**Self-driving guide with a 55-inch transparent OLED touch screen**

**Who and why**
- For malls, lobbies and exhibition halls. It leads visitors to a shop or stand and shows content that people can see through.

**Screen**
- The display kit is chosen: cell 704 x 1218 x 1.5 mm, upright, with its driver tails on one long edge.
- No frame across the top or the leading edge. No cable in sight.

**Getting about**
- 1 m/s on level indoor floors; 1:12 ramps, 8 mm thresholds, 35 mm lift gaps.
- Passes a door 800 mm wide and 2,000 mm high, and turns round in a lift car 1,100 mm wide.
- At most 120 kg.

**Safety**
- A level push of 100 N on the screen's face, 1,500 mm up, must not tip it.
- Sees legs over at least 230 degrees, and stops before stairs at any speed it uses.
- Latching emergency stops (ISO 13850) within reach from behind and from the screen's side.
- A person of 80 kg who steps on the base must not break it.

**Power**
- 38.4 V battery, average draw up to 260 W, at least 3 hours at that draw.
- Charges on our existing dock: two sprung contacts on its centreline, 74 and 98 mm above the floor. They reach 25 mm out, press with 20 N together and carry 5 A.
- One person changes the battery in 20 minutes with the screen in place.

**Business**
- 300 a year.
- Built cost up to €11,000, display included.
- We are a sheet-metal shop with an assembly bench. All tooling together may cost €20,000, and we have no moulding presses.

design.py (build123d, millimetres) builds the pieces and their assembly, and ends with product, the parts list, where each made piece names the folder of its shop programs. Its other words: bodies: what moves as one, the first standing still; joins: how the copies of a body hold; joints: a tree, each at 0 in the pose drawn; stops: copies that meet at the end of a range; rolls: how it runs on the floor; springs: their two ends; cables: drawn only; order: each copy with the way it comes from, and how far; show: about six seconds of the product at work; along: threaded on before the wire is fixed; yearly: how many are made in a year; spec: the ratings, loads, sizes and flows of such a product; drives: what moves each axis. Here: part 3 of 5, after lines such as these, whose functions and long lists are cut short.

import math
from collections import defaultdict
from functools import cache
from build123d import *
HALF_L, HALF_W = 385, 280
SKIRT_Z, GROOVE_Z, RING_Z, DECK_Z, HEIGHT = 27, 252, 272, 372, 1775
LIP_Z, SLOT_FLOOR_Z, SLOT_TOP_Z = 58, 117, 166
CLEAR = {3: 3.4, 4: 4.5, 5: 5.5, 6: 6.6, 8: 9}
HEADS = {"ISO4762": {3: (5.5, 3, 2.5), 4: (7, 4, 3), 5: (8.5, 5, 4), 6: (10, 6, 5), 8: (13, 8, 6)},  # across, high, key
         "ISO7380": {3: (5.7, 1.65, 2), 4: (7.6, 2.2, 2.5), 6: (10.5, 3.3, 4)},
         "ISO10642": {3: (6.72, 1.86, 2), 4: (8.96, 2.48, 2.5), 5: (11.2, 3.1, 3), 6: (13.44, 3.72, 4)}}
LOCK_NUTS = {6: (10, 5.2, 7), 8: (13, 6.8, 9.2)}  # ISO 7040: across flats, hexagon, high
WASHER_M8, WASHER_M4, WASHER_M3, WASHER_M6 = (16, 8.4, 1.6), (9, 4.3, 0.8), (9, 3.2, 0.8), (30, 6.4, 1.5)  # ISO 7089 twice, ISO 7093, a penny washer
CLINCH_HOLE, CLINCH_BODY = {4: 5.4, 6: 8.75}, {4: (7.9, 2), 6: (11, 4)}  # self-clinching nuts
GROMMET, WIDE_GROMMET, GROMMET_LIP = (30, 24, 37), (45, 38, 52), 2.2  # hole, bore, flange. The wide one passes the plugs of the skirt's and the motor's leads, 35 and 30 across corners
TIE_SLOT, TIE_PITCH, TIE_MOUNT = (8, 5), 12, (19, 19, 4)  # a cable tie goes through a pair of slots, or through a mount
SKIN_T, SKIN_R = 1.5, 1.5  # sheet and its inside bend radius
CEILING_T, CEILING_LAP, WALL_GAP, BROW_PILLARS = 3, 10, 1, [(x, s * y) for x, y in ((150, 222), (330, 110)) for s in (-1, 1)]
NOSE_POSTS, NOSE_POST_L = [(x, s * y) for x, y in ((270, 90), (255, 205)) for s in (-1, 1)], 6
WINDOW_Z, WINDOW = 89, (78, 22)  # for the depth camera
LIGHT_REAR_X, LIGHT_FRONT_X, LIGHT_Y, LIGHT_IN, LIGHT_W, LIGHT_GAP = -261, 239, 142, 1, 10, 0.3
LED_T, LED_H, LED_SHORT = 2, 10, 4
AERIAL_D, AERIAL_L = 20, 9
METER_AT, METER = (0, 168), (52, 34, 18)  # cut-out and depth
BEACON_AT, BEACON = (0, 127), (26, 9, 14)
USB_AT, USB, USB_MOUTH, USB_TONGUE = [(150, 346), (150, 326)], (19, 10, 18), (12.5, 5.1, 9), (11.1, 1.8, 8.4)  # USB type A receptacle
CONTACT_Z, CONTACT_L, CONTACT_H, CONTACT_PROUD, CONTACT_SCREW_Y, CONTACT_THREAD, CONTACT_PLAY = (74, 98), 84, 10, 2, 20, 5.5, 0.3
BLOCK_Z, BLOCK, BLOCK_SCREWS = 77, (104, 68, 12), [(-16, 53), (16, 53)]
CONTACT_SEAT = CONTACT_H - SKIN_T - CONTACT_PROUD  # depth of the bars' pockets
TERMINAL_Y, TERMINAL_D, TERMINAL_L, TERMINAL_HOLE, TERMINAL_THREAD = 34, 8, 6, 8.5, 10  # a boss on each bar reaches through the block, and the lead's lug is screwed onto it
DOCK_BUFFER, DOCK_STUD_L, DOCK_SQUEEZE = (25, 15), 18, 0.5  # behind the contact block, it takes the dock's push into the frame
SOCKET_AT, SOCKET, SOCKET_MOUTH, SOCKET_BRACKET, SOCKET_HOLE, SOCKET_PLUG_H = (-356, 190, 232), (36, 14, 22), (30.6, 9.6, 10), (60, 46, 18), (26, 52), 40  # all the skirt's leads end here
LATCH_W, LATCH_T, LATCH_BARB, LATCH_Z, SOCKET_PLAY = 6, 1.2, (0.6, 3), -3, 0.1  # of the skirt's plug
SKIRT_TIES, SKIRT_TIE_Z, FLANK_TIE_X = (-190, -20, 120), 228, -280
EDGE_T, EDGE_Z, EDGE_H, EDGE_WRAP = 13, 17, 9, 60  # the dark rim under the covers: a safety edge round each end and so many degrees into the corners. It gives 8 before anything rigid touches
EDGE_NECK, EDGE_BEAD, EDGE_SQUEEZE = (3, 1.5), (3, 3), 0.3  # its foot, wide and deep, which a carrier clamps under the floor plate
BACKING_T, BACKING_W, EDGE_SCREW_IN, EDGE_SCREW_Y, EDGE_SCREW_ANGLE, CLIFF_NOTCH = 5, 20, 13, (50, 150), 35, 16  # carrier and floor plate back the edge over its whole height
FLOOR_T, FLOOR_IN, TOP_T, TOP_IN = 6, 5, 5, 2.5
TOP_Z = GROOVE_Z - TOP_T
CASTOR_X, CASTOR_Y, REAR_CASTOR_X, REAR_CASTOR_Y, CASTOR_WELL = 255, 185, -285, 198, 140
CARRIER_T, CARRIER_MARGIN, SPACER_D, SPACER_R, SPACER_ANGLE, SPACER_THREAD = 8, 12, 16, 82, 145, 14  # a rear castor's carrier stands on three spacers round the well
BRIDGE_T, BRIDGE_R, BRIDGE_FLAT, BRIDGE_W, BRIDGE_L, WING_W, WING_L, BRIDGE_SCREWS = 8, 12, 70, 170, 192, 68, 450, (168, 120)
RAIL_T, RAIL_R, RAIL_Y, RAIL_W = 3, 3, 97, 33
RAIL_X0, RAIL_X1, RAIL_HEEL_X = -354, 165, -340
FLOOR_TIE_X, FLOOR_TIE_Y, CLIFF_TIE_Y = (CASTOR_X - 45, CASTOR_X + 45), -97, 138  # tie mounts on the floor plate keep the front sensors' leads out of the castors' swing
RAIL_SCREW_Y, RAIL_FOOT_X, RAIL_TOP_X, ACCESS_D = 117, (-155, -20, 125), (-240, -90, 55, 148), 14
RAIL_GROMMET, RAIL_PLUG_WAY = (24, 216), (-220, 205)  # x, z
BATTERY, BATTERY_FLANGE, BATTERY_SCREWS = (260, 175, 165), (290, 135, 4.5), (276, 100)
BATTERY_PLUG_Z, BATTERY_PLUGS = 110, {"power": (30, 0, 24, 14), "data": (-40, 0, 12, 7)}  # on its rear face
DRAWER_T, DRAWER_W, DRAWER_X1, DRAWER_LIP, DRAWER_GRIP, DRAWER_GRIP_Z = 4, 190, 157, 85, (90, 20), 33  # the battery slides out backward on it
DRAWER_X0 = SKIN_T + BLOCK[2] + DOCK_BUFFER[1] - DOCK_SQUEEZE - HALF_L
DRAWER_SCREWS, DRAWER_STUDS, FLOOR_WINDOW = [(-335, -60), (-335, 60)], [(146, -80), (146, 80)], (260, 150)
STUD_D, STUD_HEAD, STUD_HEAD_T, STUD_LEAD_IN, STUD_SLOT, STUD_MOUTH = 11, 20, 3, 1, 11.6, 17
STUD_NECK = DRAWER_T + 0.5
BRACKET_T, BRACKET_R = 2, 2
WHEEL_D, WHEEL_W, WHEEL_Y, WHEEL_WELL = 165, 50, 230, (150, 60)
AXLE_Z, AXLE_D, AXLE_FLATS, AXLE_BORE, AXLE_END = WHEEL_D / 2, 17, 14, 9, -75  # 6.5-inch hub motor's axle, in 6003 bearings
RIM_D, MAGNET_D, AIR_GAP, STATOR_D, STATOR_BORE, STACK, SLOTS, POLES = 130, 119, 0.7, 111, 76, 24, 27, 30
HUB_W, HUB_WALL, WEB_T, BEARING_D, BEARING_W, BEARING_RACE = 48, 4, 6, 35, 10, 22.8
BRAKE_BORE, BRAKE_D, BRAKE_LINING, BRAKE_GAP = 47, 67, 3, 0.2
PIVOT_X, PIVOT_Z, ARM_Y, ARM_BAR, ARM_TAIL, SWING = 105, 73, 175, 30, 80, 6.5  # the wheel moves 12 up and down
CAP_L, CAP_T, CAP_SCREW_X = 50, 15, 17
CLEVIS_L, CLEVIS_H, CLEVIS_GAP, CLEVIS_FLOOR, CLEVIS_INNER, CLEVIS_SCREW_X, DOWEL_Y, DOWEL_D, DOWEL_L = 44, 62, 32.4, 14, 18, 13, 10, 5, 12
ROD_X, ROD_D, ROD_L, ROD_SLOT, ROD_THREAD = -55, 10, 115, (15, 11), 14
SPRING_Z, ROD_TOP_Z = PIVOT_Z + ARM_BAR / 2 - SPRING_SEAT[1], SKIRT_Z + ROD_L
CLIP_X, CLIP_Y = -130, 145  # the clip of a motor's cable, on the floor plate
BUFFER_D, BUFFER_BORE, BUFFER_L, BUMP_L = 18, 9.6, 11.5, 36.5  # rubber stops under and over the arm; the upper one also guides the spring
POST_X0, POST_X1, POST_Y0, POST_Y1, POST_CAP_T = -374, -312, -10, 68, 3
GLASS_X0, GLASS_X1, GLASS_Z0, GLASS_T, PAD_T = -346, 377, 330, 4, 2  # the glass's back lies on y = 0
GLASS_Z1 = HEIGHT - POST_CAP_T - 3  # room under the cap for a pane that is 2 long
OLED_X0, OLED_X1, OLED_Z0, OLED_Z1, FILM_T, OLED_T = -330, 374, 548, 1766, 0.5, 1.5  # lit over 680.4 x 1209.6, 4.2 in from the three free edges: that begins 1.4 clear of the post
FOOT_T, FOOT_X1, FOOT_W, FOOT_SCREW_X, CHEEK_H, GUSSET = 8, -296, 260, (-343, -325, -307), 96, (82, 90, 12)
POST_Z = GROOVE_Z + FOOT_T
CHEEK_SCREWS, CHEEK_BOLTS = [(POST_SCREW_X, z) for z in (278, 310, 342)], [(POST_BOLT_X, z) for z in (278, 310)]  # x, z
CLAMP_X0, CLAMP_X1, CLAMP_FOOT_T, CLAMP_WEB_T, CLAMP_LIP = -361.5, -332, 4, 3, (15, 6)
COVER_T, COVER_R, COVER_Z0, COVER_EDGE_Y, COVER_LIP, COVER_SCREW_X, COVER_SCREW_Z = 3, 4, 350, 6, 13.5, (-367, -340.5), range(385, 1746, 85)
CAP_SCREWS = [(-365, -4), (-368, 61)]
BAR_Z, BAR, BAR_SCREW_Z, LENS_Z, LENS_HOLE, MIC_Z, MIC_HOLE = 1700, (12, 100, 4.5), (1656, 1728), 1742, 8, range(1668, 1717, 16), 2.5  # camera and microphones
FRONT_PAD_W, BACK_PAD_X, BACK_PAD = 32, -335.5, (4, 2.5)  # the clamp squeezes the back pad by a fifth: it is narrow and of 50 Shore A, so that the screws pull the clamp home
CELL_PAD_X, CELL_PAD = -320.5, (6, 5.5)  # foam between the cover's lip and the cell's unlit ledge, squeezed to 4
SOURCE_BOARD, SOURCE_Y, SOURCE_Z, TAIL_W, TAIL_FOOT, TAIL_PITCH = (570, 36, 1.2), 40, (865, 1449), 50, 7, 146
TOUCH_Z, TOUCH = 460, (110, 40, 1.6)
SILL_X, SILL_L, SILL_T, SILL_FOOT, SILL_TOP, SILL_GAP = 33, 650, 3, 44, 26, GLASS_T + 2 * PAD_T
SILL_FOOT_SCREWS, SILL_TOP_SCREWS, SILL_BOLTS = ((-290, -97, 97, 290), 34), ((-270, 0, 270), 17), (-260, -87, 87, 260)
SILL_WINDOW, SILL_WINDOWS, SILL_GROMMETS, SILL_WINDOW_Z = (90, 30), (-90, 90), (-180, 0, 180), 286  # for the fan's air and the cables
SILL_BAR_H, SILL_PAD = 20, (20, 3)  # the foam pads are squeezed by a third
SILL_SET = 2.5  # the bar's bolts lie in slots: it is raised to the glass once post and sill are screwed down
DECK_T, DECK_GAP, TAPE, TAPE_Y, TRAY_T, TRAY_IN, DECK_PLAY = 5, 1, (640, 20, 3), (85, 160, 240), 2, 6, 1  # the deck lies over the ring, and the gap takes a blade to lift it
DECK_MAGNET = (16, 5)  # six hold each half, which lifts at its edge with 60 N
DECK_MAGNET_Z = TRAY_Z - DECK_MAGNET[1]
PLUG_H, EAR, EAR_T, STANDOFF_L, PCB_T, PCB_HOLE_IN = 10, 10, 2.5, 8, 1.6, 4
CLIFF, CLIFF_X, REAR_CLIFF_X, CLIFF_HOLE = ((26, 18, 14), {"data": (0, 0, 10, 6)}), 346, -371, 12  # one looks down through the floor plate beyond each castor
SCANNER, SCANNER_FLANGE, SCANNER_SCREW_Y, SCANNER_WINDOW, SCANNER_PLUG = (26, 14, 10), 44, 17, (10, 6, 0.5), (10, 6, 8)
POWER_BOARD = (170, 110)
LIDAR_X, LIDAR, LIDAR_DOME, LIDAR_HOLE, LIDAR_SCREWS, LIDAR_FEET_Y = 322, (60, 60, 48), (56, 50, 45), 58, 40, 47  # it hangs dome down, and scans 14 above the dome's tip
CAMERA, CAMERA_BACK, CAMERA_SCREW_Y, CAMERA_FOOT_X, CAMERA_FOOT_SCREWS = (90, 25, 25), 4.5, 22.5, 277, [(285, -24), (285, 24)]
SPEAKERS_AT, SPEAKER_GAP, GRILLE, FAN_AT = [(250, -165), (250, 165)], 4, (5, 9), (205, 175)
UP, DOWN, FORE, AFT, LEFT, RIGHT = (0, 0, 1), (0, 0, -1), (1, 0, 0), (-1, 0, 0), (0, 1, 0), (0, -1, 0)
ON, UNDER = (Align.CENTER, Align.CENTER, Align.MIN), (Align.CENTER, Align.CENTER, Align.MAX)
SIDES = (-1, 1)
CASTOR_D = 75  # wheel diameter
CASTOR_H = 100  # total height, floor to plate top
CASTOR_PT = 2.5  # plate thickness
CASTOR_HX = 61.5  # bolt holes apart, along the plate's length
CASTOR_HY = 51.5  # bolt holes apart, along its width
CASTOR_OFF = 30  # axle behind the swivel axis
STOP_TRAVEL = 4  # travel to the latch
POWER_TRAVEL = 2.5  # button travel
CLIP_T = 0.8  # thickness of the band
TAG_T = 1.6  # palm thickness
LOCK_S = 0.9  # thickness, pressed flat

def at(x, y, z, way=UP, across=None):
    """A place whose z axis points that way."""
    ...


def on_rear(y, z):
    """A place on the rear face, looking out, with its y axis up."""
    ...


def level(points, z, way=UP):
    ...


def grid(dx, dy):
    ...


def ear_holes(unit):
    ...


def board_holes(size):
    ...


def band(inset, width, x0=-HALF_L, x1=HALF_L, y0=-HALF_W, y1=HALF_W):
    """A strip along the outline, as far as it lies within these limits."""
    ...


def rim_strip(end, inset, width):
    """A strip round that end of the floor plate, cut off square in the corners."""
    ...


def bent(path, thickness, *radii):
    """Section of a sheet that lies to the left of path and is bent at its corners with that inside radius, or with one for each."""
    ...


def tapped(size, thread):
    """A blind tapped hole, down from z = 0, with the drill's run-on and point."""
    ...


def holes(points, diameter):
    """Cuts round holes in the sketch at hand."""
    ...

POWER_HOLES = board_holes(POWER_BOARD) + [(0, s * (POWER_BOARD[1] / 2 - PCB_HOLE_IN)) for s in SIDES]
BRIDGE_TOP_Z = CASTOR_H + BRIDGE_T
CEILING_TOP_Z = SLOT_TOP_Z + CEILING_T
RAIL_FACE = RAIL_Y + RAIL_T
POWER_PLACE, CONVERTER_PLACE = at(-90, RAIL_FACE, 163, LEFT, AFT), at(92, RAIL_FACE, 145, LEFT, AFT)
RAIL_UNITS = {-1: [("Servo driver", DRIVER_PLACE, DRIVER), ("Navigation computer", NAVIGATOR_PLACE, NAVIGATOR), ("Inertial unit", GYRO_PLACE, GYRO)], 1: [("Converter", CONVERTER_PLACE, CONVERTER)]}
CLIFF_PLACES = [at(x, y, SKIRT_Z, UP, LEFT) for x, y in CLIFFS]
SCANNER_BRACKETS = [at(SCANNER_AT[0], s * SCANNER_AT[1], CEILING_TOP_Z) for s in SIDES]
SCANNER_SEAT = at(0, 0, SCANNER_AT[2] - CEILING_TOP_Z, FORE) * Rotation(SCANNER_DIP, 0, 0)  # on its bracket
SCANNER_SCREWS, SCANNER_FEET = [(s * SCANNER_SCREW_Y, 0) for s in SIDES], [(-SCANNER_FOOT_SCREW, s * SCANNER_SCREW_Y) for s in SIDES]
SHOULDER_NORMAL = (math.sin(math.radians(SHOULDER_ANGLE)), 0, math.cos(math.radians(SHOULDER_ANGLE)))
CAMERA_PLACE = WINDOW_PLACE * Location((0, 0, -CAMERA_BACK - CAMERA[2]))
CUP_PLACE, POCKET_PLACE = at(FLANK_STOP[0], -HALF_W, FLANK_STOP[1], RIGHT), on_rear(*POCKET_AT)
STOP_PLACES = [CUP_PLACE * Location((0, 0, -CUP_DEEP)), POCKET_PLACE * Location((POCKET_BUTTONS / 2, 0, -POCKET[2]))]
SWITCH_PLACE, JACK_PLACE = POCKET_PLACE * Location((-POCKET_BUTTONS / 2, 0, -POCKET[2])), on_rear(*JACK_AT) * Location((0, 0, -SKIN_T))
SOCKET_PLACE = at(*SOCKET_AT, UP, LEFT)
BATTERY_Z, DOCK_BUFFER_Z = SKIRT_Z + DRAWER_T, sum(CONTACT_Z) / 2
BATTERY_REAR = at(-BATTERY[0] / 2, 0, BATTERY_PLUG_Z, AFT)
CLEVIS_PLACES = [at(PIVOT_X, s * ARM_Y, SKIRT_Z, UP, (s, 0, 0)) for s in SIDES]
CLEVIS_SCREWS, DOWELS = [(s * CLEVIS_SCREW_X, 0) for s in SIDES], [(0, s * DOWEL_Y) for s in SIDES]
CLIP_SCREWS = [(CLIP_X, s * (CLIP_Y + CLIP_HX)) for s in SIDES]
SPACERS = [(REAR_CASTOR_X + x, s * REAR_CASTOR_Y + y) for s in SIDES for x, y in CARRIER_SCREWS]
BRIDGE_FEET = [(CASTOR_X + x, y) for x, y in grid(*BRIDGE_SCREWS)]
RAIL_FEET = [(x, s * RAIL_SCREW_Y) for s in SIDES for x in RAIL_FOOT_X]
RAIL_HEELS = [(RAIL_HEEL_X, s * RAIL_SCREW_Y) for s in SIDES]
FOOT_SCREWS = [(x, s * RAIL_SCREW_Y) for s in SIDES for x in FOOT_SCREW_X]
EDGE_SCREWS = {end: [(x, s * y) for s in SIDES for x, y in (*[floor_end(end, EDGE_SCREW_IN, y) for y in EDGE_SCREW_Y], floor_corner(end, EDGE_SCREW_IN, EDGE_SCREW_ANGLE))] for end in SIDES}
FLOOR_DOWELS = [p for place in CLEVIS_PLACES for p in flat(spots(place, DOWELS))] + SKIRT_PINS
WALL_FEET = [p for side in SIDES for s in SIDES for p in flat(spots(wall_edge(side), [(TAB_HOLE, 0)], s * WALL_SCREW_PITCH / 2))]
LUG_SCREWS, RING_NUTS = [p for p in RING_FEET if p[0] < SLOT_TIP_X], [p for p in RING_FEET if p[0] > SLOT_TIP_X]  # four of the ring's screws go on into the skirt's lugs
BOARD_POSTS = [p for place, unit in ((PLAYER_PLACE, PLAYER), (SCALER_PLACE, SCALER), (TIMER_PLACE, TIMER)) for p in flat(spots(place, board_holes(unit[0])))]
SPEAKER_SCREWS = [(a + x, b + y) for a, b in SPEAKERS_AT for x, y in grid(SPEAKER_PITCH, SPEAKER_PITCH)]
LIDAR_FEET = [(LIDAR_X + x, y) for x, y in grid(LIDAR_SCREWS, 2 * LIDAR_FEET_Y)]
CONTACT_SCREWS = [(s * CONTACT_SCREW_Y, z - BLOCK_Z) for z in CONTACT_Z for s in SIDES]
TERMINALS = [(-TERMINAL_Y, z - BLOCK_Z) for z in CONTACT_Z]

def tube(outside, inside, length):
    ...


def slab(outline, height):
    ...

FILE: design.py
def make_post_cover():
    """Its countersunk screws have no play, so that the post twists as a closed box. Its lip backs the cell through a foam pad."""
    section = bent([(POST_X1 - COVER_LIP, COVER_EDGE_Y), (POST_X1, COVER_EDGE_Y), (POST_X1, POST_Y1), (POST_X0, POST_Y1)], COVER_T, COVER_R)
    with BuildPart() as cover:
        extrude(section, amount=HEIGHT - POST_CAP_T - COVER_Z0, dir=UP)
        with Locations(*[at(x, POST_Y1, z - COVER_Z0, LEFT) for x in COVER_SCREW_X for z in COVER_SCREW_Z]):
            CounterSinkHole(CLEAR[4] / 2, HEADS["ISO10642"][4][0] / 2, COVER_T, 90)
    return cover.part


def make_post_cap():
    with BuildPart() as cap:
        with BuildSketch():
            with Locations((POST_X0, POST_Y0)):
                RectangleRounded(POST_X1 - POST_X0, POST_Y1 - POST_Y0, 1, align=Align.MIN)
        extrude(amount=POST_CAP_T)
        with Locations(*[(x, y, POST_CAP_T) for x, y in CAP_SCREWS]):
            CounterSinkHole(CLEAR[3] / 2, HEADS["ISO10642"][3][0] / 2, POST_CAP_T, 90)
    return cap.part


def pad(length, width, thickness):
    with BuildPart() as strip:
        Box(length, width, thickness, align=ON)
    return strip.part


def make_front_pad():
    return pad(GLASS_Z1 - GLASS_Z0, FRONT_PAD_W, PAD_T)


def make_back_pad():
    return pad(GLASS_Z1 - GLASS_Z0, *BACK_PAD)


def make_cell_pad():
    return pad(OLED_Z1 - OLED_Z0, *CELL_PAD)


def make_sill_pad():
    return pad(SILL_L, *SILL_PAD)


def make_foot_plate():
    with BuildPart() as plate:
        with BuildSketch():
            with Locations((POST_X0, 0)):
                RectangleRounded(FOOT_X1 - POST_X0, FOOT_W, 5, align=(Align.MIN, Align.CENTER))
            holes(FOOT_SCREWS, CLEAR[6])
        extrude(amount=FOOT_T)
    return plate.part


def make_foot_cheek():
    with BuildPart() as cheek:
        with BuildSketch():
            with Locations((POST_X0, 0)):
                Rectangle(POST_X1 - POST_X0, CHEEK_H, align=Align.MIN)
            holes([(x, z - POST_Z) for x, z in CHEEK_SCREWS + CHEEK_BOLTS], CLEAR[8])
        extrude(amount=FOOT_T)
    return cheek.part


def make_foot_gusset():
    reach, height, toe = GUSSET
    with BuildPart() as gusset:
        with BuildSketch():
            Polygon((toe, 0), (reach, 0), (reach, toe), (toe, height), (0, height), (0, toe), align=None)
        extrude(amount=FOOT_T / 2, both=True)
    return gusset.part


def make_sill_channel():
    """Two of them, back to back, hold the glass's lower edge and carry the deck's inner magnets."""
    height = DECK_MAGNET_Z - GROOVE_Z
    section = bent([(SILL_TOP, height), (0, height), (0, 0), (SILL_FOOT, 0)], SILL_T, SILL_T)
    with BuildPart() as channel:
        extrude(Plane.YZ * section, amount=SILL_L / 2, both=True)
        for (xs, y), z, diameter in ((SILL_FOOT_SCREWS, 0, CLEAR[5]), (SILL_TOP_SCREWS, height, 3)):
            with Locations(*[(x, y, z) for x in xs]):
                Hole(diameter / 2, SILL_T)
        with BuildSketch(Plane.XZ):
            with Locations(*[(x, GLASS_Z0 - SILL_BAR_H / 2 - GROOVE_Z) for x in SILL_BOLTS]):
                SlotOverall(CLEAR[6] + 2 * SILL_SET, CLEAR[6], rotation=90)
            with Locations(*[(x, SILL_WINDOW_Z - GROOVE_Z) for x in SILL_WINDOWS]):
                SlotOverall(*SILL_WINDOW)
            with Locations(*[(x, SILL_WINDOW_Z - GROOVE_Z) for x in SILL_GROMMETS]):
                Circle(GROMMET[0] / 2)
        extrude(amount=-SILL_T, mode=Mode.SUBTRACT)
    return channel.part


def make_sill_bar():
    """The setting block that the glass stands on."""
    with BuildPart() as bar:
        Box(SILL_L, SILL_BAR_H, SILL_GAP)
        with Locations(*[(x, 0) for x in SILL_BOLTS]):
            Hole(CLEAR[6] / 2)
    return bar.part


def make_power_board():
    with BuildPart() as board:
        with BuildSketch():
            Rectangle(*POWER_BOARD)
            holes(POWER_HOLES, 3.2)
        extrude(amount=PCB_T)
    return board.part


# ---------------------------------------------------------------- Hub motor (bought): its axis is z, outward, from the middle of the tyre

HUB_IN = HUB_W / 2 - HUB_WALL
BEARING_Z = HUB_IN - BEARING_W


def turned(*corners):
    with BuildPart() as part:
        with BuildSketch(Plane.XZ):
            with BuildLine():
                Polyline(*corners, close=True)
            make_face()
        revolve(axis=Axis.Z)
    return part.part


def make_motor_axle():
    """Hollow axle with two flats, and the web that carries the stator."""
    r, rim, shoulder = AXLE_D / 2, STATOR_BORE / 2, BEARING_RACE / 2 - 0.5
    shaft = turned((AXLE_BORE / 2, AXLE_END), (r - 0.5, AXLE_END), (r, AXLE_END + 0.5), (r, -BEARING_Z), (shoulder, -BEARING_Z), (shoulder, -WEB_T / 2), (rim - 4, -WEB_T / 2), (rim - 4, -STACK / 2), (rim, -STACK / 2),
                   (rim, STACK / 2), (rim - 4, STACK / 2), (rim - 4, WEB_T / 2), (shoulder, WEB_T / 2), (shoulder, BEARING_Z), (r, BEARING_Z), (r, HUB_IN - 0.5), (0, HUB_IN - 0.5), (0, AXLE_END + 3), (AXLE_BORE / 2, AXLE_END + 3))
    with BuildPart() as axle:
        add(shaft)
        with Locations(*[(0, s * (AXLE_FLATS + AXLE_D) / 2, ARM_Y + ARM_BAR / 2 - WHEEL_Y) for s in SIDES]):
            Box(AXLE_D, AXLE_D, -AXLE_END, align=UNDER, mode=Mode.SUBTRACT)
        with PolarLocations(23, 6):
            Hole(7)
    return axle.part


def make_motor_stator():
    with BuildPart() as stator:
        with BuildSketch():
            Circle(STATOR_D / 2)
            Circle(STATOR_BORE / 2, mode=Mode.SUBTRACT)
            with PolarLocations(STATOR_D / 2 - 5, SLOTS):
                Rectangle(14, 4, mode=Mode.SUBTRACT)
        extrude(amount=STACK / 2, both=True)
    return stator.part


def make_motor_winding():
    with BuildPart() as winding:
        with BuildSketch(Plane.XZ):
            with Locations((STATOR_D / 2 - 8, STACK / 2)):
                RectangleRounded(12, 5, 2, align=(Align.CENTER, Align.MIN))
        revolve(axis=Axis.Z)
    return winding.part


def make_motor_magnets():
    with BuildPart() as magnets:
        with BuildSketch():
            Circle(MAGNET_D / 2)
            Circle(STATOR_D / 2 + AIR_GAP, mode=Mode.SUBTRACT)
            with PolarLocations(STATOR_D / 2 + AIR_GAP, POLES):
                Rectangle(4, 1.5, mode=Mode.SUBTRACT)
        extrude(amount=STACK / 2, both=True)
    return magnets.part


def make_motor_shell():
    seat = BEARING_D / 2
    return turned((0, HUB_W / 2 + 2), (seat + 8, HUB_W / 2 + 2), (seat + 12, HUB_W / 2), (RIM_D / 2, HUB_W / 2), (RIM_D / 2, -HUB_IN), (MAGNET_D / 2, -HUB_IN), (MAGNET_D / 2, HUB_IN),
                  (seat + 5, HUB_IN), (seat + 5, BEARING_Z), (seat, BEARING_Z), (seat, HUB_IN), (seat - 3, HUB_IN), (seat - 3, HUB_IN + 1), (0, HUB_IN + 1))


def make_motor_cover():
    seat = BEARING_D / 2
    disc = turned((AXLE_D / 2 + 0.5, -HUB_W / 2), (RIM_D / 2, -HUB_W / 2), (RIM_D / 2, -HUB_IN), (seat + 5, -HUB_IN), (seat + 5, -BEARING_Z), (seat, -BEARING_Z), (seat, -HUB_IN),
                  (seat - 3, -HUB_IN), (seat - 3, -HUB_IN - 1), (AXLE_D / 2 + 0.5, -HUB_IN - 1))
    with BuildPart() as cover:
        add(disc)
        with Locations((0, 0, -HUB_W / 2)), PolarLocations((RIM_D + MAGNET_D) / 4, 6):
            Cylinder(2.5, 2, align=UNDER)  # heads of the cover's screws
    return cover.part


def make_bearing_inner():
    return tube(BEARING_RACE, AXLE_D, BEARING_W)


def make_bearing_outer():
    return tube(BEARING_D, BEARING_RACE + 0.2, BEARING_W)


def make_encoder_board():
    return tube(STATOR_BORE - 8, BEARING_D + 12, PCB_T)


def make_encoder_ring():
    return tube(BEARING_D + 24, BEARING_D + 10, 4)


def make_brake_magnet():
    """Coil, springs and armature of the brake, on the axle's web. It is drawn released."""
    return tube(BRAKE_D, BRAKE_BORE, HUB_IN - BRAKE_LINING - BRAKE_GAP - WEB_T / 2)


def make_brake_lining():
    return tube(BRAKE_D, BRAKE_BORE, BRAKE_LINING)


def make_tyre():
    with BuildPart() as tyre:
        with BuildSketch(Plane.XZ) as section:
            with Locations((RIM_D / 2, 0)):
                Rectangle((WHEEL_D - RIM_D) / 2, WHEEL_W, align=(Align.MIN, Align.CENTER))
            fillet(section.vertices().group_by(Axis.X)[-1], 9)
            with Locations(*[(WHEEL_D / 2, y) for y in (-11, -4, 4, 11)]):
                Rectangle(4, 2, mode=Mode.SUBTRACT)
        revolve(axis=Axis.Z)
        with Locations(*[(0, 0, s * (WHEEL_W / 2 - 4)) for s in SIDES]), PolarLocations(WHEEL_D / 2, 18, 10):
            Box(8, 3, 12, mode=Mode.SUBTRACT)
    return tyre.part


# ---------------------------------------------------------------- Display (bought): laid in x and height, thickness along z

def pane(x0, x1, z0, z1, thickness):
    with BuildPart() as sheet:
        with Locations((x0, z0, 0)):
            Box(x1 - x0, z1 - z0, thickness, align=Align.MIN)
    return sheet.part


def make_cover_glass():
    with BuildPart() as glass:
        with BuildSketch():
            with Locations((GLASS_X0, GLASS_Z0)):
                RectangleRounded(GLASS_X1 - GLASS_X0, GLASS_Z1 - GLASS_Z0, 2, align=Align.MIN)
        extrude(amount=GLASS_T)
    return glass.part


def make_touch_film():
    return pane(OLED_X0, OLED_X1, OLED_Z0, OLED_Z1, FILM_T)


def make_oled_cell():
    return pane(OLED_X0, OLED_X1, OLED_Z0, OLED_Z1, OLED_T)

def make_oled_tail():
    """Driver film, from the cell's ledge round to a source board."""
    section = bent([(0, SOURCE_Y - SOURCE_BOARD[1] / 2 + 4), (0, FILM_T + OLED_T), (TAIL_FOOT, FILM_T + OLED_T)], 0.3, 0.5)
    with BuildPart() as tail:
        extrude(section, amount=TAIL_W / 2, both=True)
    return tail.part


def make_source_board():
    with BuildPart() as board:
        Box(*SOURCE_BOARD, align=ON)
        with Locations((0, 6, SOURCE_BOARD[2])):
            with GridLocations(TAIL_PITCH, 0, 4, 1):
                Box(14, 10, 1.5, align=ON)
            Box(34, 8, 3, align=ON)  # socket for the flat cable
        with Locations((0, -8, SOURCE_BOARD[2])):
            Box(12, 7, 3, align=ON)  # and for the supply
    return board.part


def make_touch_controller():
    with BuildPart() as board:
        Box(*TOUCH, align=ON)
        with Locations((0, 0, TOUCH[2])):
            Box(14, 14, 1.5, align=ON)
            with GridLocations(TOUCH[0] - 10, 0, 2, 1):
                Box(10, 20, 4, align=ON)
    return board.part


def make_camera_bar():
    """Its face lies on z = 0, and the lens barrel stands out toward -z."""
    with BuildPart() as bar:
        Box(*BAR, align=ON)
        with Locations((0, BAR_Z - LENS_Z, 0)):
            Cylinder(LENS_HOLE / 2 - 0.3, PAD_T + CLAMP_FOOT_T - POST_Y0 - 0.5, align=UNDER)
        with Locations(*[(0, BAR_Z - z) for z in BAR_SCREW_Z]):
            Hole(CLEAR[3] / 2, BAR[2])
        with Locations((0, BAR[1] / 2 - 25, BAR[2])):
            Box(8, 10, PLUG_H, align=ON)
    return bar.part


def make_front_led():
    return slab(band(LIGHT_IN + LIGHT_W, LED_T, x0=LIGHT_FRONT_X + LED_SHORT, y0=LIGHT_Y + LED_SHORT), LED_H)


def make_rear_led():
    return slab(band(LIGHT_IN + LIGHT_W, LED_T, x1=LIGHT_REAR_X - LED_SHORT, y0=LIGHT_Y + LED_SHORT), LED_H)


def make_tape():
    with BuildPart() as tape:
        Box(*TAPE, align=ON)
    return tape.part


# ---------------------------------------------------------------- Electronics (bought), each with its keyed plugs in their sockets

def plug_in(plugs, z):
    for x, y, length, width in plugs.values():
        with Locations((x, y, z)):
            Box(length + 2, width + 2, PLUG_H / 2, align=ON)
            Box(length, width, PLUG_H, align=ON)
            with Locations((0, width / 2, 0)):
                Box(length / 3, 3, PLUG_H - 2, align=ON)


def cased(unit):
    """A metal case on a flange, ribbed on its lower half."""
    (length, width, height), plugs = unit
    with BuildPart() as case:
        Box(length, width, height, align=ON)
        fillet(case.edges().filter_by(Axis.Z), 3)
        Box(length + 2 * EAR, width, EAR_T, align=ON)
        with Locations(*ear_holes(unit)):
            Hole(CLEAR[4] / 2)
        if width > 50:
            with Locations((0, 18 - width / 2, height)), GridLocations(0, 7, 1, 4):
                Box(length, 4, 6, align=UNDER, mode=Mode.SUBTRACT)
        plug_in(plugs, height)
    return case.part


def card(unit):
    """A circuit board with its processor, memories, capacitors and plugs."""
    size, plugs = unit
    with BuildPart() as board:
        Box(*size, PCB_T, align=ON)
        with Locations(*board_holes(size)):
            Hole(3.2 / 2)
        with Locations((0, 0, PCB_T)):
            Box(24, 24, 2, align=ON)
            with Locations((30, 0)), GridLocations(0, 16, 1, 2):
                Box(13, 9, 1.2, align=ON)
            with Locations((0, 7 - size[1] / 2)), GridLocations(9, 0, 3, 1):
                Cylinder(3.2, 8, align=ON)
        plug_in(plugs, PCB_T)
    return board.part


def make_heat_sink():
    with BuildPart() as sink:
        Box(38, 38, 14, align=ON)
        with Locations((0, 0, 3)), GridLocations(0, 5.2, 1, 7):
            Box(38, 3.6, 14, align=ON, mode=Mode.SUBTRACT)
    return sink.part


def make_battery():
    with BuildPart() as battery:
        Box(*BATTERY, align=ON)
        fillet(battery.edges().filter_by(Axis.Z) + battery.edges().group_by(Axis.Z)[-1], 5)
        Box(*BATTERY_FLANGE, align=ON)
        with Locations(*grid(*BATTERY_SCREWS)):
            Hole(CLEAR[5] / 2)
        with Locations(BATTERY_REAR):
            plug_in(BATTERY_PLUGS, 0)
    return battery.part


def safety_edge(end):
    """A rubber profile with a switching chamber, and a beaded foot behind it. The floor plate's underside lies on z = 0."""
    chamber, neck, bead = rim_strip(end, -EDGE_T, EDGE_T), rim_strip(end, 0, EDGE_NECK[0]), rim_strip(end, EDGE_NECK[0], EDGE_BEAD[0])
    with BuildPart() as edge:
        extrude(Location((0, 0, EDGE_Z + FLOOR_T - SKIRT_Z)) * chamber, amount=EDGE_H, dir=UP)
        extrude(neck, amount=EDGE_NECK[1] + EDGE_SQUEEZE, dir=DOWN)
        extrude(bead, amount=EDGE_BEAD[1], dir=DOWN)
    return edge.part


def make_front_edge():
    return safety_edge(1)


def make_rear_edge():
    return safety_edge(-1)


def make_floor_scanner():
    """It looks along z, and its plug points up."""
    with BuildPart() as scanner:
        Box(*SCANNER, align=ON)
        Box(SCANNER_FLANGE, SCANNER[1], EAR_T, align=ON)
        with Locations(*SCANNER_SCREWS):
            Hole(CLEAR[3] / 2)
        with Locations((0, 0, SCANNER[2])):
            Box(*SCANNER_WINDOW, align=UNDER, mode=Mode.SUBTRACT)
        with Locations(at(0, SCANNER[1] / 2, SCANNER[2] / 2, LEFT)):
            Box(*SCANNER_PLUG, align=ON)
    return scanner.part


def make_dock_buffer():
    with BuildPart() as buffer:
        Cylinder(DOCK_BUFFER[0] / 2, DOCK_BUFFER[1], align=ON)
        Cylinder(6 / 2, DOCK_STUD_L, align=UNDER)
    return buffer.part


def make_lidar():
    """Hangs head down: the body stands on z = 0 and the scanning window reaches below it."""
    hole = tapped(3, 6)
    with BuildPart() as lidar:
        Box(*LIDAR, align=ON)
        fillet(lidar.edges().filter_by(Axis.Z), 6)
        Cone(LIDAR_DOME[1] / 2, LIDAR_DOME[0] / 2, LIDAR_DOME[2], align=UNDER)
        fillet(lidar.edges().group_by(Axis.Z)[0], 4)
        with Locations(*[(x, y, LIDAR[2]) for x, y in grid(LIDAR_SCREWS, LIDAR_SCREWS)]):
            add(hole, mode=Mode.SUBTRACT)
        with Locations(at(-LIDAR[0] / 2, 0, LIDAR[2] / 2, AFT)):
            Cylinder(7, PLUG_H, align=ON)
    return lidar.part


def make_depth_camera():
    hole = tapped(3, 6)
    with BuildPart() as camera:
        with BuildSketch():
            RectangleRounded(*CAMERA[:2], 8)
        extrude(amount=CAMERA[2])
        with BuildSketch(Plane.XY.offset(CAMERA[2])):
            SlotOverall(WINDOW[0] - 2, WINDOW[1] - 2)
        extrude(amount=CAMERA_BACK - 1)
        with Locations((0, 0, CAMERA[2] + CAMERA_BACK - 1)), GridLocations(25, 0, 3, 1):
            Hole(5, 0.5)  # two imagers and the projector
        with Locations(*[at(s * CAMERA_SCREW_Y, 0, 0, DOWN) for s in SIDES]):
            add(hole, mode=Mode.SUBTRACT)
        with Locations(at(-CAMERA[0] / 2, 0, CAMERA[2] / 2, AFT)):
            Box(7, 12, PLUG_H, align=ON)
    return camera.part


def snap_in(size, rim, recess):
    """A panel module with a bezel in front and two barbed arms behind the sheet."""
    width, height, depth = size
    with BuildPart() as module:
        with BuildSketch():
            RectangleRounded(width + 2 * rim, height + 2 * rim, rim)
        extrude(amount=1.2)
        Box(width - 0.4, height - 0.4, depth, align=UNDER)
        with BuildSketch(Plane.XZ):
            for s in SIDES:
                Polygon(*[(s * (width / 2 + u), -SKIN_T - v) for u, v in ((-0.3, 0), (0.5, 0), (-0.3, 4))][::-s], align=None)
        extrude(amount=height / 4, both=True)
        with Locations(*[(s * (width / 2 - 1.5), 0, -1) for s in SIDES]):
            Box(1, height, depth - 3, align=UNDER, mode=Mode.SUBTRACT)
        with Locations((0, 0, 1.2)):
            Box(*recess, align=UNDER, mode=Mode.SUBTRACT)
    return module.part


def make_meter():
    return snap_in(METER, 2, (METER[0] - 8, METER[1] - 8, 0.4))


def make_beacon():
    return snap_in(BEACON, 1.5, (BEACON[0] - 6, BEACON[1] - 4, 0.4))


def make_usb_socket():
    housing = snap_in(USB, 1.2, USB_MOUTH)
    with BuildPart() as socket:
        add(housing)
        with Locations((0, USB_TONGUE[1] / 2, 1.2 - USB_MOUTH[2])):
            Box(*USB_TONGUE, align=ON)
    return socket.part


def make_skirt_socket():
    housing = snap_in(SOCKET, 2, SOCKET_MOUTH)
    with BuildPart() as socket:
        add(housing)
        with Locations((0, SOCKET[1] / 2, LATCH_Z)):
            Box(LATCH_W + 1, SOCKET[1] / 2, LATCH_BARB[1] + 1, align=UNDER, mode=Mode.SUBTRACT)  # the latch's window
    return socket.part


def make_skirt_plug():
    """The origin lies in the plane of the socket's panel. A thumb presses its latch in."""
    length, width, depth = SOCKET_MOUTH
    face, root, hook = width / 2 - SOCKET_PLAY, SOCKET_PLUG_H - 3, LATCH_Z - SOCKET_PLAY
    tip = hook - LATCH_BARB[1]
    with BuildPart() as plug:
        with Locations((0, 0, 1.2 - depth)):
            Box(length - 2 * SOCKET_PLAY, 2 * face, depth, align=ON)
        with Locations((0, 0, 1.2)):
            Box(length + 2, width + 2, SOCKET_PLUG_H - 1.2, align=ON)
        with Locations((0, face - 2 * LATCH_T, root)):
            Box(LATCH_W + 2, width, 2 * SOCKET_PLUG_H, align=(Align.CENTER, Align.MIN, Align.MAX), mode=Mode.SUBTRACT)
        with BuildSketch(Plane.YZ):
            Polygon((face - LATCH_T, root), (face - LATCH_T, tip), (face, tip), (face + LATCH_BARB[0], hook), (face, hook), (face, root), align=None)
        extrude(amount=LATCH_W / 2, both=True)
    return plug.part


def make_tie_mount():
    with BuildPart() as mount:
        Box(*TIE_MOUNT, align=ON)
        with Locations((0, 0, 1.2)):
            Box(5, TIE_MOUNT[1], 1.5, align=ON, mode=Mode.SUBTRACT)
    return mount.part


def make_aerial():
    with BuildPart() as aerial:
        Cylinder(AERIAL_D / 2, AERIAL_L, align=ON)
        fillet(aerial.edges().group_by(Axis.Z)[-1], 4)
        Cylinder(6.35 / 2, 11, align=UNDER)  # SMA bulkhead, 1/4-36
    return aerial.part


# ---------------------------------------------------------------- Fasteners

def make_screw(standard, size, length):
    across, high, key = HEADS[standard][size]
    with BuildPart() as screw:
        Cylinder(size / 2, length, align=UNDER)
        chamfer(screw.edges().group_by(Axis.Z)[0], 0.1 * size)
        if standard == "ISO10642":
            Cone(size / 2, across / 2, high, align=UNDER)
        else:
            Cylinder(across / 2, high, align=ON)
            fillet(screw.edges().group_by(Axis.Z)[-1], 0.85 * high if standard == "ISO7380" else 0.1 * size)
        with BuildSketch(Plane.XY.offset(0 if standard == "ISO10642" else high)):
            RegularPolygon(key / 2, 6, major_radius=False)
        extrude(amount=-0.55 * high, mode=Mode.SUBTRACT)
    return screw.part


def make_nut(size, across, high):
    with BuildPart() as nut:
        with BuildSketch():
            RegularPolygon(across / 2, 6, major_radius=False)
            Circle(size / 2, mode=Mode.SUBTRACT)
        extrude(amount=high)
    return nut.part


def make_lock_nut(size):
    across, hexagon, high = LOCK_NUTS[size]
    body, crown = make_nut(size, across, hexagon), tube(across - 1, size, high)
    with BuildPart() as nut:
        add([body, crown])
    return nut.part


def make_clinch_nut(size):
    shank, (across, high) = CLINCH_HOLE[size] / 2, CLINCH_BODY[size]
    return turned((size / 2, -0.9), (shank, -0.9), (shank, 0), (across / 2, 0), (across / 2, high), (size / 2, high))


def make_deck_magnet():
    with BuildPart() as magnet:
        Cylinder(DECK_MAGNET[0] / 2, DECK_MAGNET[1], align=UNDER)
        CounterSinkHole(CLEAR[3] / 2, HEADS["ISO10642"][3][0] / 2, DECK_MAGNET[1], 90)
    return magnet.part


def make_standoff(size, across, length):
    with BuildPart() as standoff:
        with BuildSketch():
            RegularPolygon(across / 2, 6, major_radius=False)
        extrude(amount=length)
        Cylinder(size / 2, 2 * size, align=UNDER)
        with Locations((0, 0, length)):
            Hole(size / 2, length - 2)
    return standoff.part


def make_dowel():
    with BuildPart() as dowel:
        Cylinder(DOWEL_D / 2, DOWEL_L, align=ON)
        chamfer(dowel.edges().filter_by(GeomType.CIRCLE), 0.5)
    return dowel.part


def make_grommet(size, panel):
    """The quick-fit kind: a flange on one side, and a tapered lip that is pushed through the hole."""
    hole, bore, lip = (diameter / 2 for diameter in size)
    return turned((bore, GROMMET_LIP), (lip, GROMMET_LIP), (lip, 0), (hole, 0), (hole, -panel), (hole + 1, -panel), (hole, -panel - GROMMET_LIP), (bore, -panel - GROMMET_LIP))


# ---------------------------------------------------------------- Where each copy stands, and the order of assembly

PLACES, SCREWS = defaultdict(list), {}
JOINS, BODIES, JOINTS, STOPS, SPRINGS = [], {"chassis": []}, [], [], []


def fit(piece, *places):
    """Stands copies of a piece at these places, and gives their names."""
    first = len(PLACES[piece])
    PLACES[piece] += places
    return [f"{piece}-{first + k + 1}" for k in range(len(places))]


def place_of(copy):
    piece, _, number = copy.rpartition("-")
    return PLACES[piece][int(number) - 1]


def way_of(place):
    return [round(v, 4) + 0.0 for v in place.z_axis.direction]


def put(copies, way=UP, travel=400):
    return {"put": copies, "from": list(way), "travel": travel}


def along_axis(copies, travel, sign=1):
    """Steps that bring copies in along their own z axes."""
    ways = defaultdict(list)
    for copy in copies:
        ways[tuple(sign * v for v in way_of(place_of(copy)))].append(copy)
    return [put(some, way, travel) for way, some in ways.items()]


def from_inside(copies, travel):
    """A step that brings copies into the skirt from its open front and pushes them outward into their seat."""
    return {"put": copies, "path": [[-travel * v for v in way_of(place_of(copies[0]))], [500, 0, 0]]}


def screw(code, places):
    standard, size = code.split()
    piece = f"{dict(ISO4762='Cap', ISO7380='Button', ISO10642='Countersunk')[standard]} screw {size}"
    SCREWS[piece] = code
    return fit(piece, *places)


def drive(code, places):
    return along_axis(screw(code, places), int(code.split("x")[1]) + 5)


def upon(place, points, z):
    return [place * Location((x, y, z)) for x, y in points]


def join(kind, copies, other):
    JOINS.extend([copy, other, kind] for copy in copies)
    return copies


def unit(place, *pieces):
    return [copy for piece in pieces for copy in fit(piece, place)]


def hinge(name, on, copies, point, axis, **more):
    BODIES[name] = copies
    JOINTS.append({"name": name, "type": "hinge", "on": on, "moves": name, "at": list(point), "axis": list(axis), **more})


def button(name, place, travel, *pieces):
    """A bought button that latches: its body, and the head that is pressed in."""
    copies = unit(place, *pieces)
    BODIES[name] = copies[1:]
    JOINTS.append({"name": name, "type": "slide", "on": "chassis", "moves": name, "at": list(place.position), "axis": [0.0 - v for v in way_of(place)], "range": [0, travel], "holds_by": copies})
    return copies


def group(name, steps, way=UP, travel=400):
    return [{"group": name, "steps": steps}, put([f"@{name}"], way, travel)]


def mount(piece, place, sizes):
    """A cased unit and its screws."""
    return along_axis(fit(piece, place), 150) + drive("ISO4762 M4x8", upon(place, ear_holes(sizes), EAR_T))


def stand(place, corners, *pieces):
    """A board on standoffs."""
    steps = along_axis(fit("Standoff M3x8", *upon(place, corners, 0)), 30)
    copies = fit(pieces[0], place * Location((0, 0, STANDOFF_L))) + unit(place * Location((0, 0, STANDOFF_L + PCB_T + 2)), *pieces[1:])
    join("glue", copies[1:], copies[0])  # a heat sink, on thermal tape
    return steps + along_axis(copies, 150) + drive("ISO4762 M3x6", upon(place, corners, STANDOFF_L + PCB_T))


def castor(name, x, y):
    """A castor and its screws, from below."""
    plate, swivel, wheel = fit("Castor plate", at(x, y, CASTOR_H, UP, LEFT)), fit("Castor fork", at(x, y, CASTOR_H)), fit("Castor wheel", at(x, y, CASTOR_H))
    screws = screw("ISO4762 M8x12", level([(x + u, y + v) for u, v in grid(CASTOR_HY, CASTOR_HX)], CASTOR_H - CASTOR_PT, DOWN))
    hinge(f"{name} swivel", "chassis", swivel, (x, y, CASTOR_H), UP)
    hinge(f"{name} castor", f"{name} swivel", wheel, (x - CASTOR_OFF, y, CASTOR_D / 2), LEFT)
    return [put(plate + swivel + wheel, DOWN, 120), *along_axis(screws, 17)]


def frame_steps():
    steps = [{"put": fit("Floor plate", at(0, 0, SKIRT_Z - FLOOR_T))}, put(join("press", fit("Dowel", *level(FLOOR_DOWELS, SKIRT_Z - FLOOR_T)), "Floor plate-1"))]  # pressed flush with the underside
    mounts = fit("Tie mount", *[at(x, FLOOR_TIE_Y, SKIRT_Z) for x in FLOOR_TIE_X], *[at(CLIFF_X, s * CLIFF_TIE_Y, SKIRT_Z, UP, LEFT) for s in SIDES])
    steps += along_axis(join("glue", mounts, "Floor plate-1"), 30)
    aside = [{"put": fit("Castor bridge", at(CASTOR_X, 0, SKIRT_Z))}]
    for side, name in ((1, "front left"), (-1, "front right")):
        aside += castor(name, CASTOR_X, side * CASTOR_Y)
    steps += group("front castors", aside)
    steps += drive("ISO4762 M6x14", level(BRIDGE_FEET, SKIRT_Z + BRIDGE_T))
    for side, piece in ((1, "Left rail"), (-1, "Right rail")):
        channel = fit(piece, at(0, side * RAIL_Y, SKIRT_Z))
        nuts = fit("Clinch nut M6", *level([(x, side * RAIL_SCREW_Y) for x in RAIL_TOP_X + FOOT_SCREW_X], TOP_Z - RAIL_T, DOWN), at(RAIL_HEEL_X, side * RAIL_SCREW_Y, SKIRT_Z + RAIL_T))
        ears = fit("Clinch nut M4", *[place * at(x, y, -RAIL_T, DOWN) for _, place, sizes in RAIL_UNITS[side] for x, y in ear_holes(sizes)])
        grommets = [copy for size, (x, z) in (("30x3", RAIL_GROMMET), ("45x3", RAIL_PLUG_WAY)) for copy in fit(f"Grommet {size}", at(x, side * RAIL_FACE, z, (0, side, 0)))]
        steps += group(piece.lower(), [{"put": channel}, *along_axis(join("press", nuts + ears, channel[0]), 20), *along_axis(grommets, 50)])
    steps += drive("ISO4762 M6x10", level(RAIL_FEET, SKIRT_Z + RAIL_T)) + drive("ISO10642 M6x16", level(RAIL_HEELS, SKIRT_Z - FLOOR_T, DOWN))
    steps += [step for place in CLIFF_PLACES for step in mount("Cliff sensor", place, CLIFF)]
    steps += [put(fit("Carrier spacer", *level(SPACERS, SKIRT_Z))), *drive("ISO10642 M6x16", level(SPACERS, SKIRT_Z - FLOOR_T, DOWN))]
    for y, name in ((REAR_CASTOR_Y, "rear left"), (-REAR_CASTOR_Y, "rear right")):
        steps += group(f"{name} carrier", [{"put": fit("Castor carrier", at(REAR_CASTOR_X, y, CASTOR_H))}, *castor(name, REAR_CASTOR_X, y)])
    steps += drive("ISO4762 M6x20", level(SPACERS, CASTOR_H + CARRIER_T))
    for clevis in CLEVIS_PLACES[::-1]:
        steps += [put(fit("Pivot block", clevis)), *drive("ISO4762 M6x20", upon(clevis, CLEVIS_SCREWS, CLEVIS_FLOOR))]
    for end, name in ((1, "Front"), (-1, "Rear")):
        under = SKIRT_Z - FLOOR_T
        steps += [put(join("glue", fit(f"{name} edge", at(0, 0, under)), "Floor plate-1"), (end, 0, 0), 100), put(fit(f"{name} carrier", at(0, 0, under - BACKING_T)), DOWN, 50)]
        steps += drive("ISO10642 M4x10", level(EDGE_SCREWS[end], under - BACKING_T, DOWN))
    return steps


def supply_steps():
    steps = [step for side in SIDES for rail_unit in RAIL_UNITS[side] for step in mount(*rail_unit)] + stand(POWER_PLACE, POWER_HOLES, "Power board")
    steps += [put(fit("Drawer stud", *level(DRAWER_STUDS, SKIRT_Z))), *drive("ISO4762 M6x14", level(DRAWER_STUDS, SKIRT_Z + STUD_NECK + STUD_HEAD_T))]
    buffer = at(DRAWER_X0, 0, DOCK_BUFFER_Z, AFT)
    aside = [{"put": fit("Battery drawer", at(0, 0, SKIRT_Z))}, *along_axis(fit("Dock buffer", buffer), 30), *along_axis(fit("Lock nut M6", buffer * at(0, 0, -DRAWER_T, DOWN)), 30)]
    aside += [put(fit("Battery", at(0, 0, BATTERY_Z))), *drive("ISO4762 M5x8", level(grid(*BATTERY_SCREWS), BATTERY_Z + BATTERY_FLANGE[2]))]
    return steps + group("battery", aside, AFT, 560) + drive("ISO4762 M6x10", level(DRAWER_SCREWS, BATTERY_Z))


def drive_steps(side, name):
    y, out = side * ARM_Y, (0, side, 0)
    rod, droop, bump = fit("Stop rod", at(ROD_X, y, SKIRT_Z)), fit("Buffer ring", at(ROD_X, y, SKIRT_Z)), fit("Bump sleeve", at(ROD_X, y, ROD_TOP_Z - BUMP_L))
    steps = [put(rod), *drive("ISO10642 M6x16", level([(ROD_X, y)], SKIRT_Z - FLOOR_T, DOWN)), put(join("press", droop, rod[0]))]  # the rubber stops are stretched over the rod
    arm = fit("Swing arm", at(PIVOT_X, y, PIVOT_Z, UP, AFT))
    bushes = fit("Pivot bush", *[at(PIVOT_X, y + s * ARM_BAR / 2, PIVOT_Z, (0, s, 0)) for s in SIDES])
    swinging = arm + bushes
    hinge(f"{name} arm", "chassis", swinging, (PIVOT_X, y, PIVOT_Z), LEFT, range=[-SWING, SWING], holds_by="load")  # the floor under the wheel holds it against its spring
    steps += group(f"{name} swing arm", [{"put": arm}, *along_axis(join("press", bushes, arm[0]), 30)])
    steps += along_axis(fit("Pivot screw", at(PIVOT_X, y - side * CLEVIS_GAP / 2, PIVOT_Z, out)), 70)
    spring = fit("Wheel spring", at(ROD_X, y, SPRING_Z))  # with the arm hanging on its buffer, 45 N press the washer down onto the rod
    SPRINGS.append({"copy": spring[0], "from": [f"{name} arm", [ROD_X, y, SPRING_Z]], "to": ["chassis", [ROD_X, y, ROD_TOP_Z]]})
    steps += [put(join("press", bump, rod[0])), put(spring), put(fit("Washer M6", at(ROD_X, y, ROD_TOP_Z))), *drive("ISO4762 M6x14", level([(ROD_X, y)], ROD_TOP_Z + WASHER_M6[2]))]
    hub = at(0, side * WHEEL_Y, AXLE_Z, out)
    shift = lambda z: hub * Location((0, 0, z))
    fixed = unit(hub, "Motor axle", "Motor stator") + fit("Motor winding", hub, hub * Rotation(180, 0, 0)) + fit("Encoder board", shift(-WEB_T / 2 - PCB_T)) + fit("Bearing inner ring", shift(BEARING_Z), shift(-HUB_IN))
    turning = unit(hub, "Motor magnets", "Motor shell", "Motor cover", "Tyre") + fit("Encoder ring", shift(-BEARING_Z - 4)) + fit("Bearing outer ring", shift(BEARING_Z), shift(-HUB_IN))
    fixed += fit("Brake magnet", shift(WEB_T / 2))
    turning += fit("Brake lining", shift(HUB_IN - BRAKE_LINING))
    cap_z = AXLE_Z + AXLE_FLATS / 2
    cap, cap_screws = fit("Axle cap", at(0, y, cap_z)), screw("ISO4762 M8x30", level([(s * CAP_SCREW_X, y) for s in SIDES], cap_z + CAP_T))
    steps += [put(fixed + turning), put(cap), *along_axis(cap_screws, 30)]
    clip = unit(at(CLIP_X, side * CLIP_Y, SKIRT_Z, UP, out), "Cable clip", "Cable clip liner")  # laid round the motor's cable, and then screwed down from above
    steps += [put(clip, UP, 30), *drive("ISO4762 M5x8", level([CLIP_SCREWS[side > 0]], SKIRT_Z + 2 * CLIP_T + 0.2))]
    swinging += fixed + cap + cap_screws
    hinge(f"{name} wheel", f"{name} arm", turning, (0, side * WHEEL_Y, AXLE_Z), LEFT)
    STOPS.extend({"joint": f"{name} arm", "at": angle, "between": arm + buffer} for angle, buffer in ((SWING, bump), (-SWING, droop)))
    return steps


def nose_steps():
    aside = [{"put": fit("Camera bracket", at(CAMERA_FOOT_X, 0, BRIDGE_TOP_Z))}, *along_axis(fit("Depth camera", CAMERA_PLACE), 60)]
    aside += drive("ISO4762 M3x6", [CAMERA_PLACE * at(s * CAMERA_SCREW_Y, 0, -BRACKET_T, DOWN) for s in SIDES])
    steps = group("camera", aside) + drive("ISO7380 M4x8", level(CAMERA_FOOT_SCREWS, BRIDGE_TOP_Z + BRACKET_T))
    steps += [put(fit("Slot wall", at(0, 0, SKIRT_Z))), *drive("ISO7380 M4x8", level(WALL_FEET, SKIRT_Z + SKIN_T))]
    steps += [put(fit("Standoff M3x6", *level(NOSE_POSTS, BRIDGE_TOP_Z))), put(fit("Nose", at(0, 0, SKIRT_Z)), SHOULDER_NORMAL, 200)]
    return steps + drive("ISO7380 M3x6", level(NOSE_POSTS, SLOT_FLOOR_Z))


def brow_steps():
    brow, ceiling = fit("Brow", at(0, 0, SLOT_TOP_Z)), fit("Slot ceiling", at(0, 0, SLOT_TOP_Z))
    steps = [{"put": brow}, put(join("weld", ceiling, brow[0]))]  # TIG stitches inside
    steps += [put(fit("Brow pillar", *level(BROW_PILLARS, CEILING_TOP_Z))), *drive("ISO10642 M4x10", level(BROW_PILLARS, SLOT_TOP_Z, DOWN))]
    lidar = at(LIDAR_X, 0, CEILING_TOP_Z)
    steps += [put(fit("Lidar", lidar)), put(fit("Lidar bracket", lidar))]
    steps += drive("ISO4762 M3x6", upon(lidar, grid(LIDAR_SCREWS, LIDAR_SCREWS), LIDAR[2] + BRACKET_T)) + drive("ISO4762 M3x5", level(LIDAR_FEET, CEILING_TOP_Z + BRACKET_T))
    for name, place in zip(("right", "left"), SCANNER_BRACKETS):
        aside = [{"put": fit("Scanner bracket", place)}, *along_axis(fit("Floor scanner", place * SCANNER_SEAT), 30), *drive("ISO4762 M3x5", upon(place * SCANNER_SEAT, SCANNER_SCREWS, EAR_T))]
        steps += group(f"{name} scanner", aside, UP, 100) + drive("ISO4762 M3x5", upon(place, SCANNER_FEET, BRACKET_T))
    speaker_z = CEILING_TOP_Z + SPEAKER_GAP
    steps += [put(join("glue", fit("Speaker gasket", *level(SPEAKERS_AT, CEILING_TOP_Z)), ceiling[0])), put(fit("Speaker spacer", *level(SPEAKER_SCREWS, CEILING_TOP_Z)))]
    steps += [put(unit(at(x, y, speaker_z + 0.8, DOWN, RIGHT), "Speaker frame", "Speaker magnet", "Speaker cone", "Speaker terminals")) for x, y in SPEAKERS_AT]
    steps += drive("ISO7380 M3x8", level(SPEAKER_SCREWS, speaker_z + 0.8))
    return group("brow", steps, FORE) + drive("ISO4762 M4x12", level(BROW_PILLARS, GROOVE_Z))

def skirt_steps():
    skirt = fit("Skirt", at(0, 0, SKIRT_Z))
    steps = [{"put": skirt}, put(join("weld", fit("Button pocket", POCKET_PLACE), skirt[0]), FORE, 50)]  # TIG stitches inside, as on lugs, bracket and cup
    for x, y in LUG_SCREWS:
        side = math.copysign(1, y)
        lug = fit("Skirt lug", at(x, side * (HALF_W - SKIN_T), TOP_Z, UP, (0, -side, 0)))
        steps += [put(join("weld", lug, skirt[0]), UP, 50), put(join("press", fit("Clinch nut M4", at(x, y, TOP_Z - SKIN_T, DOWN)), lug[0]), DOWN, 20)]
    bracket = fit("Socket bracket", at(SKIN_T - HALF_L, *SOCKET_AT[1:]))
    steps += [put(join("weld", bracket, skirt[0]), UP, 50), from_inside(join("weld", fit("Stop cup", CUP_PLACE), skirt[0]), 30)]
    steps += [put(join("snap", fit("Skirt socket", SOCKET_PLACE), bracket[0]), UP, 50)]
    mounts = fit("Tie mount", *[at(SKIN_T - HALF_L, y, SKIRT_TIE_Z, FORE) for y in SKIRT_TIES], at(FLANK_TIE_X, SKIN_T - HALF_W, SKIRT_TIE_Z, LEFT))
    steps += along_axis(join("glue", mounts, skirt[0]), 30)
    block = on_rear(0, BLOCK_Z) * Location((0, 0, -SKIN_T))
    aside = [{"put": fit("Contact block", block)}, put(fit("Contact bar", *upon(block, [(0, z - BLOCK_Z) for z in CONTACT_Z], -CONTACT_SEAT)), AFT, 30)]
    back = lambda points, depth: [block * at(x, y, -depth, DOWN, AFT) for x, y in points]
    aside += along_axis(fit("Washer M3", *back(CONTACT_SCREWS, BLOCK[2])), 20) + drive("ISO4762 M3x10", back(CONTACT_SCREWS, BLOCK[2] + WASHER_M3[2]))  # these carry no current
    depth = CONTACT_SEAT + TERMINAL_L
    for piece, thickness in (("Ring terminal", TAG_T), ("Washer M4", WASHER_M4[2]), ("Spring washer M4", LOCK_S)):
        aside += along_axis(fit(piece, *back(TERMINALS, depth)), 20)
        depth += thickness
    aside += drive("ISO7380 M4x12", back(TERMINALS, depth))
    steps += [{"group": "contacts", "steps": aside}, put(["@contacts"], FORE, 500), *drive("ISO7380 M4x12", [on_rear(*p) for p in BLOCK_SCREWS])]
    for name, place, seat in zip(("flank stop", "rear stop"), STOP_PLACES, ("Stop cup-1", "Button pocket-1")):
        steps += along_axis(join("glue", fit("Stop ring", place), seat), 50)
        steps += along_axis(button(name, place, STOP_TRAVEL, "Stop body", "Stop head"), 100) + [from_inside(fit("Stop nut", place), 15), from_inside(fit("Stop contacts", place), 15)]
    switch, socket = button("power button", SWITCH_PLACE, POWER_TRAVEL, "Power button body", "Power button"), unit(JACK_PLACE, "Charge socket", "Charge socket insert", "Charge socket pins")
    join("press", socket[1:2], socket[0])  # the socket is sold assembled
    join("press", socket[2:], socket[1])
    steps += along_axis(switch, 100) + [from_inside(fit("Power button nut", SWITCH_PLACE), 40)]
    steps += [put(socket, FORE, 500), *along_axis(fit("Charge socket nut", JACK_PLACE * Location((0, 0, SKIN_T - 2))), 30)]
    steps += along_axis(join("snap", fit("Battery meter", on_rear(*METER_AT)) + fit("Dock receiver", on_rear(*BEACON_AT)), skirt[0]), 50)
    steps = group("skirt", steps, AFT, 520) + drive("ISO4762 M4x30", level(LUG_SCREWS, RING_Z + SKIN_T))
    return steps + [put(join("snap", fit("Skirt plug", SOCKET_PLACE), "Skirt socket-1"), UP, 150)]
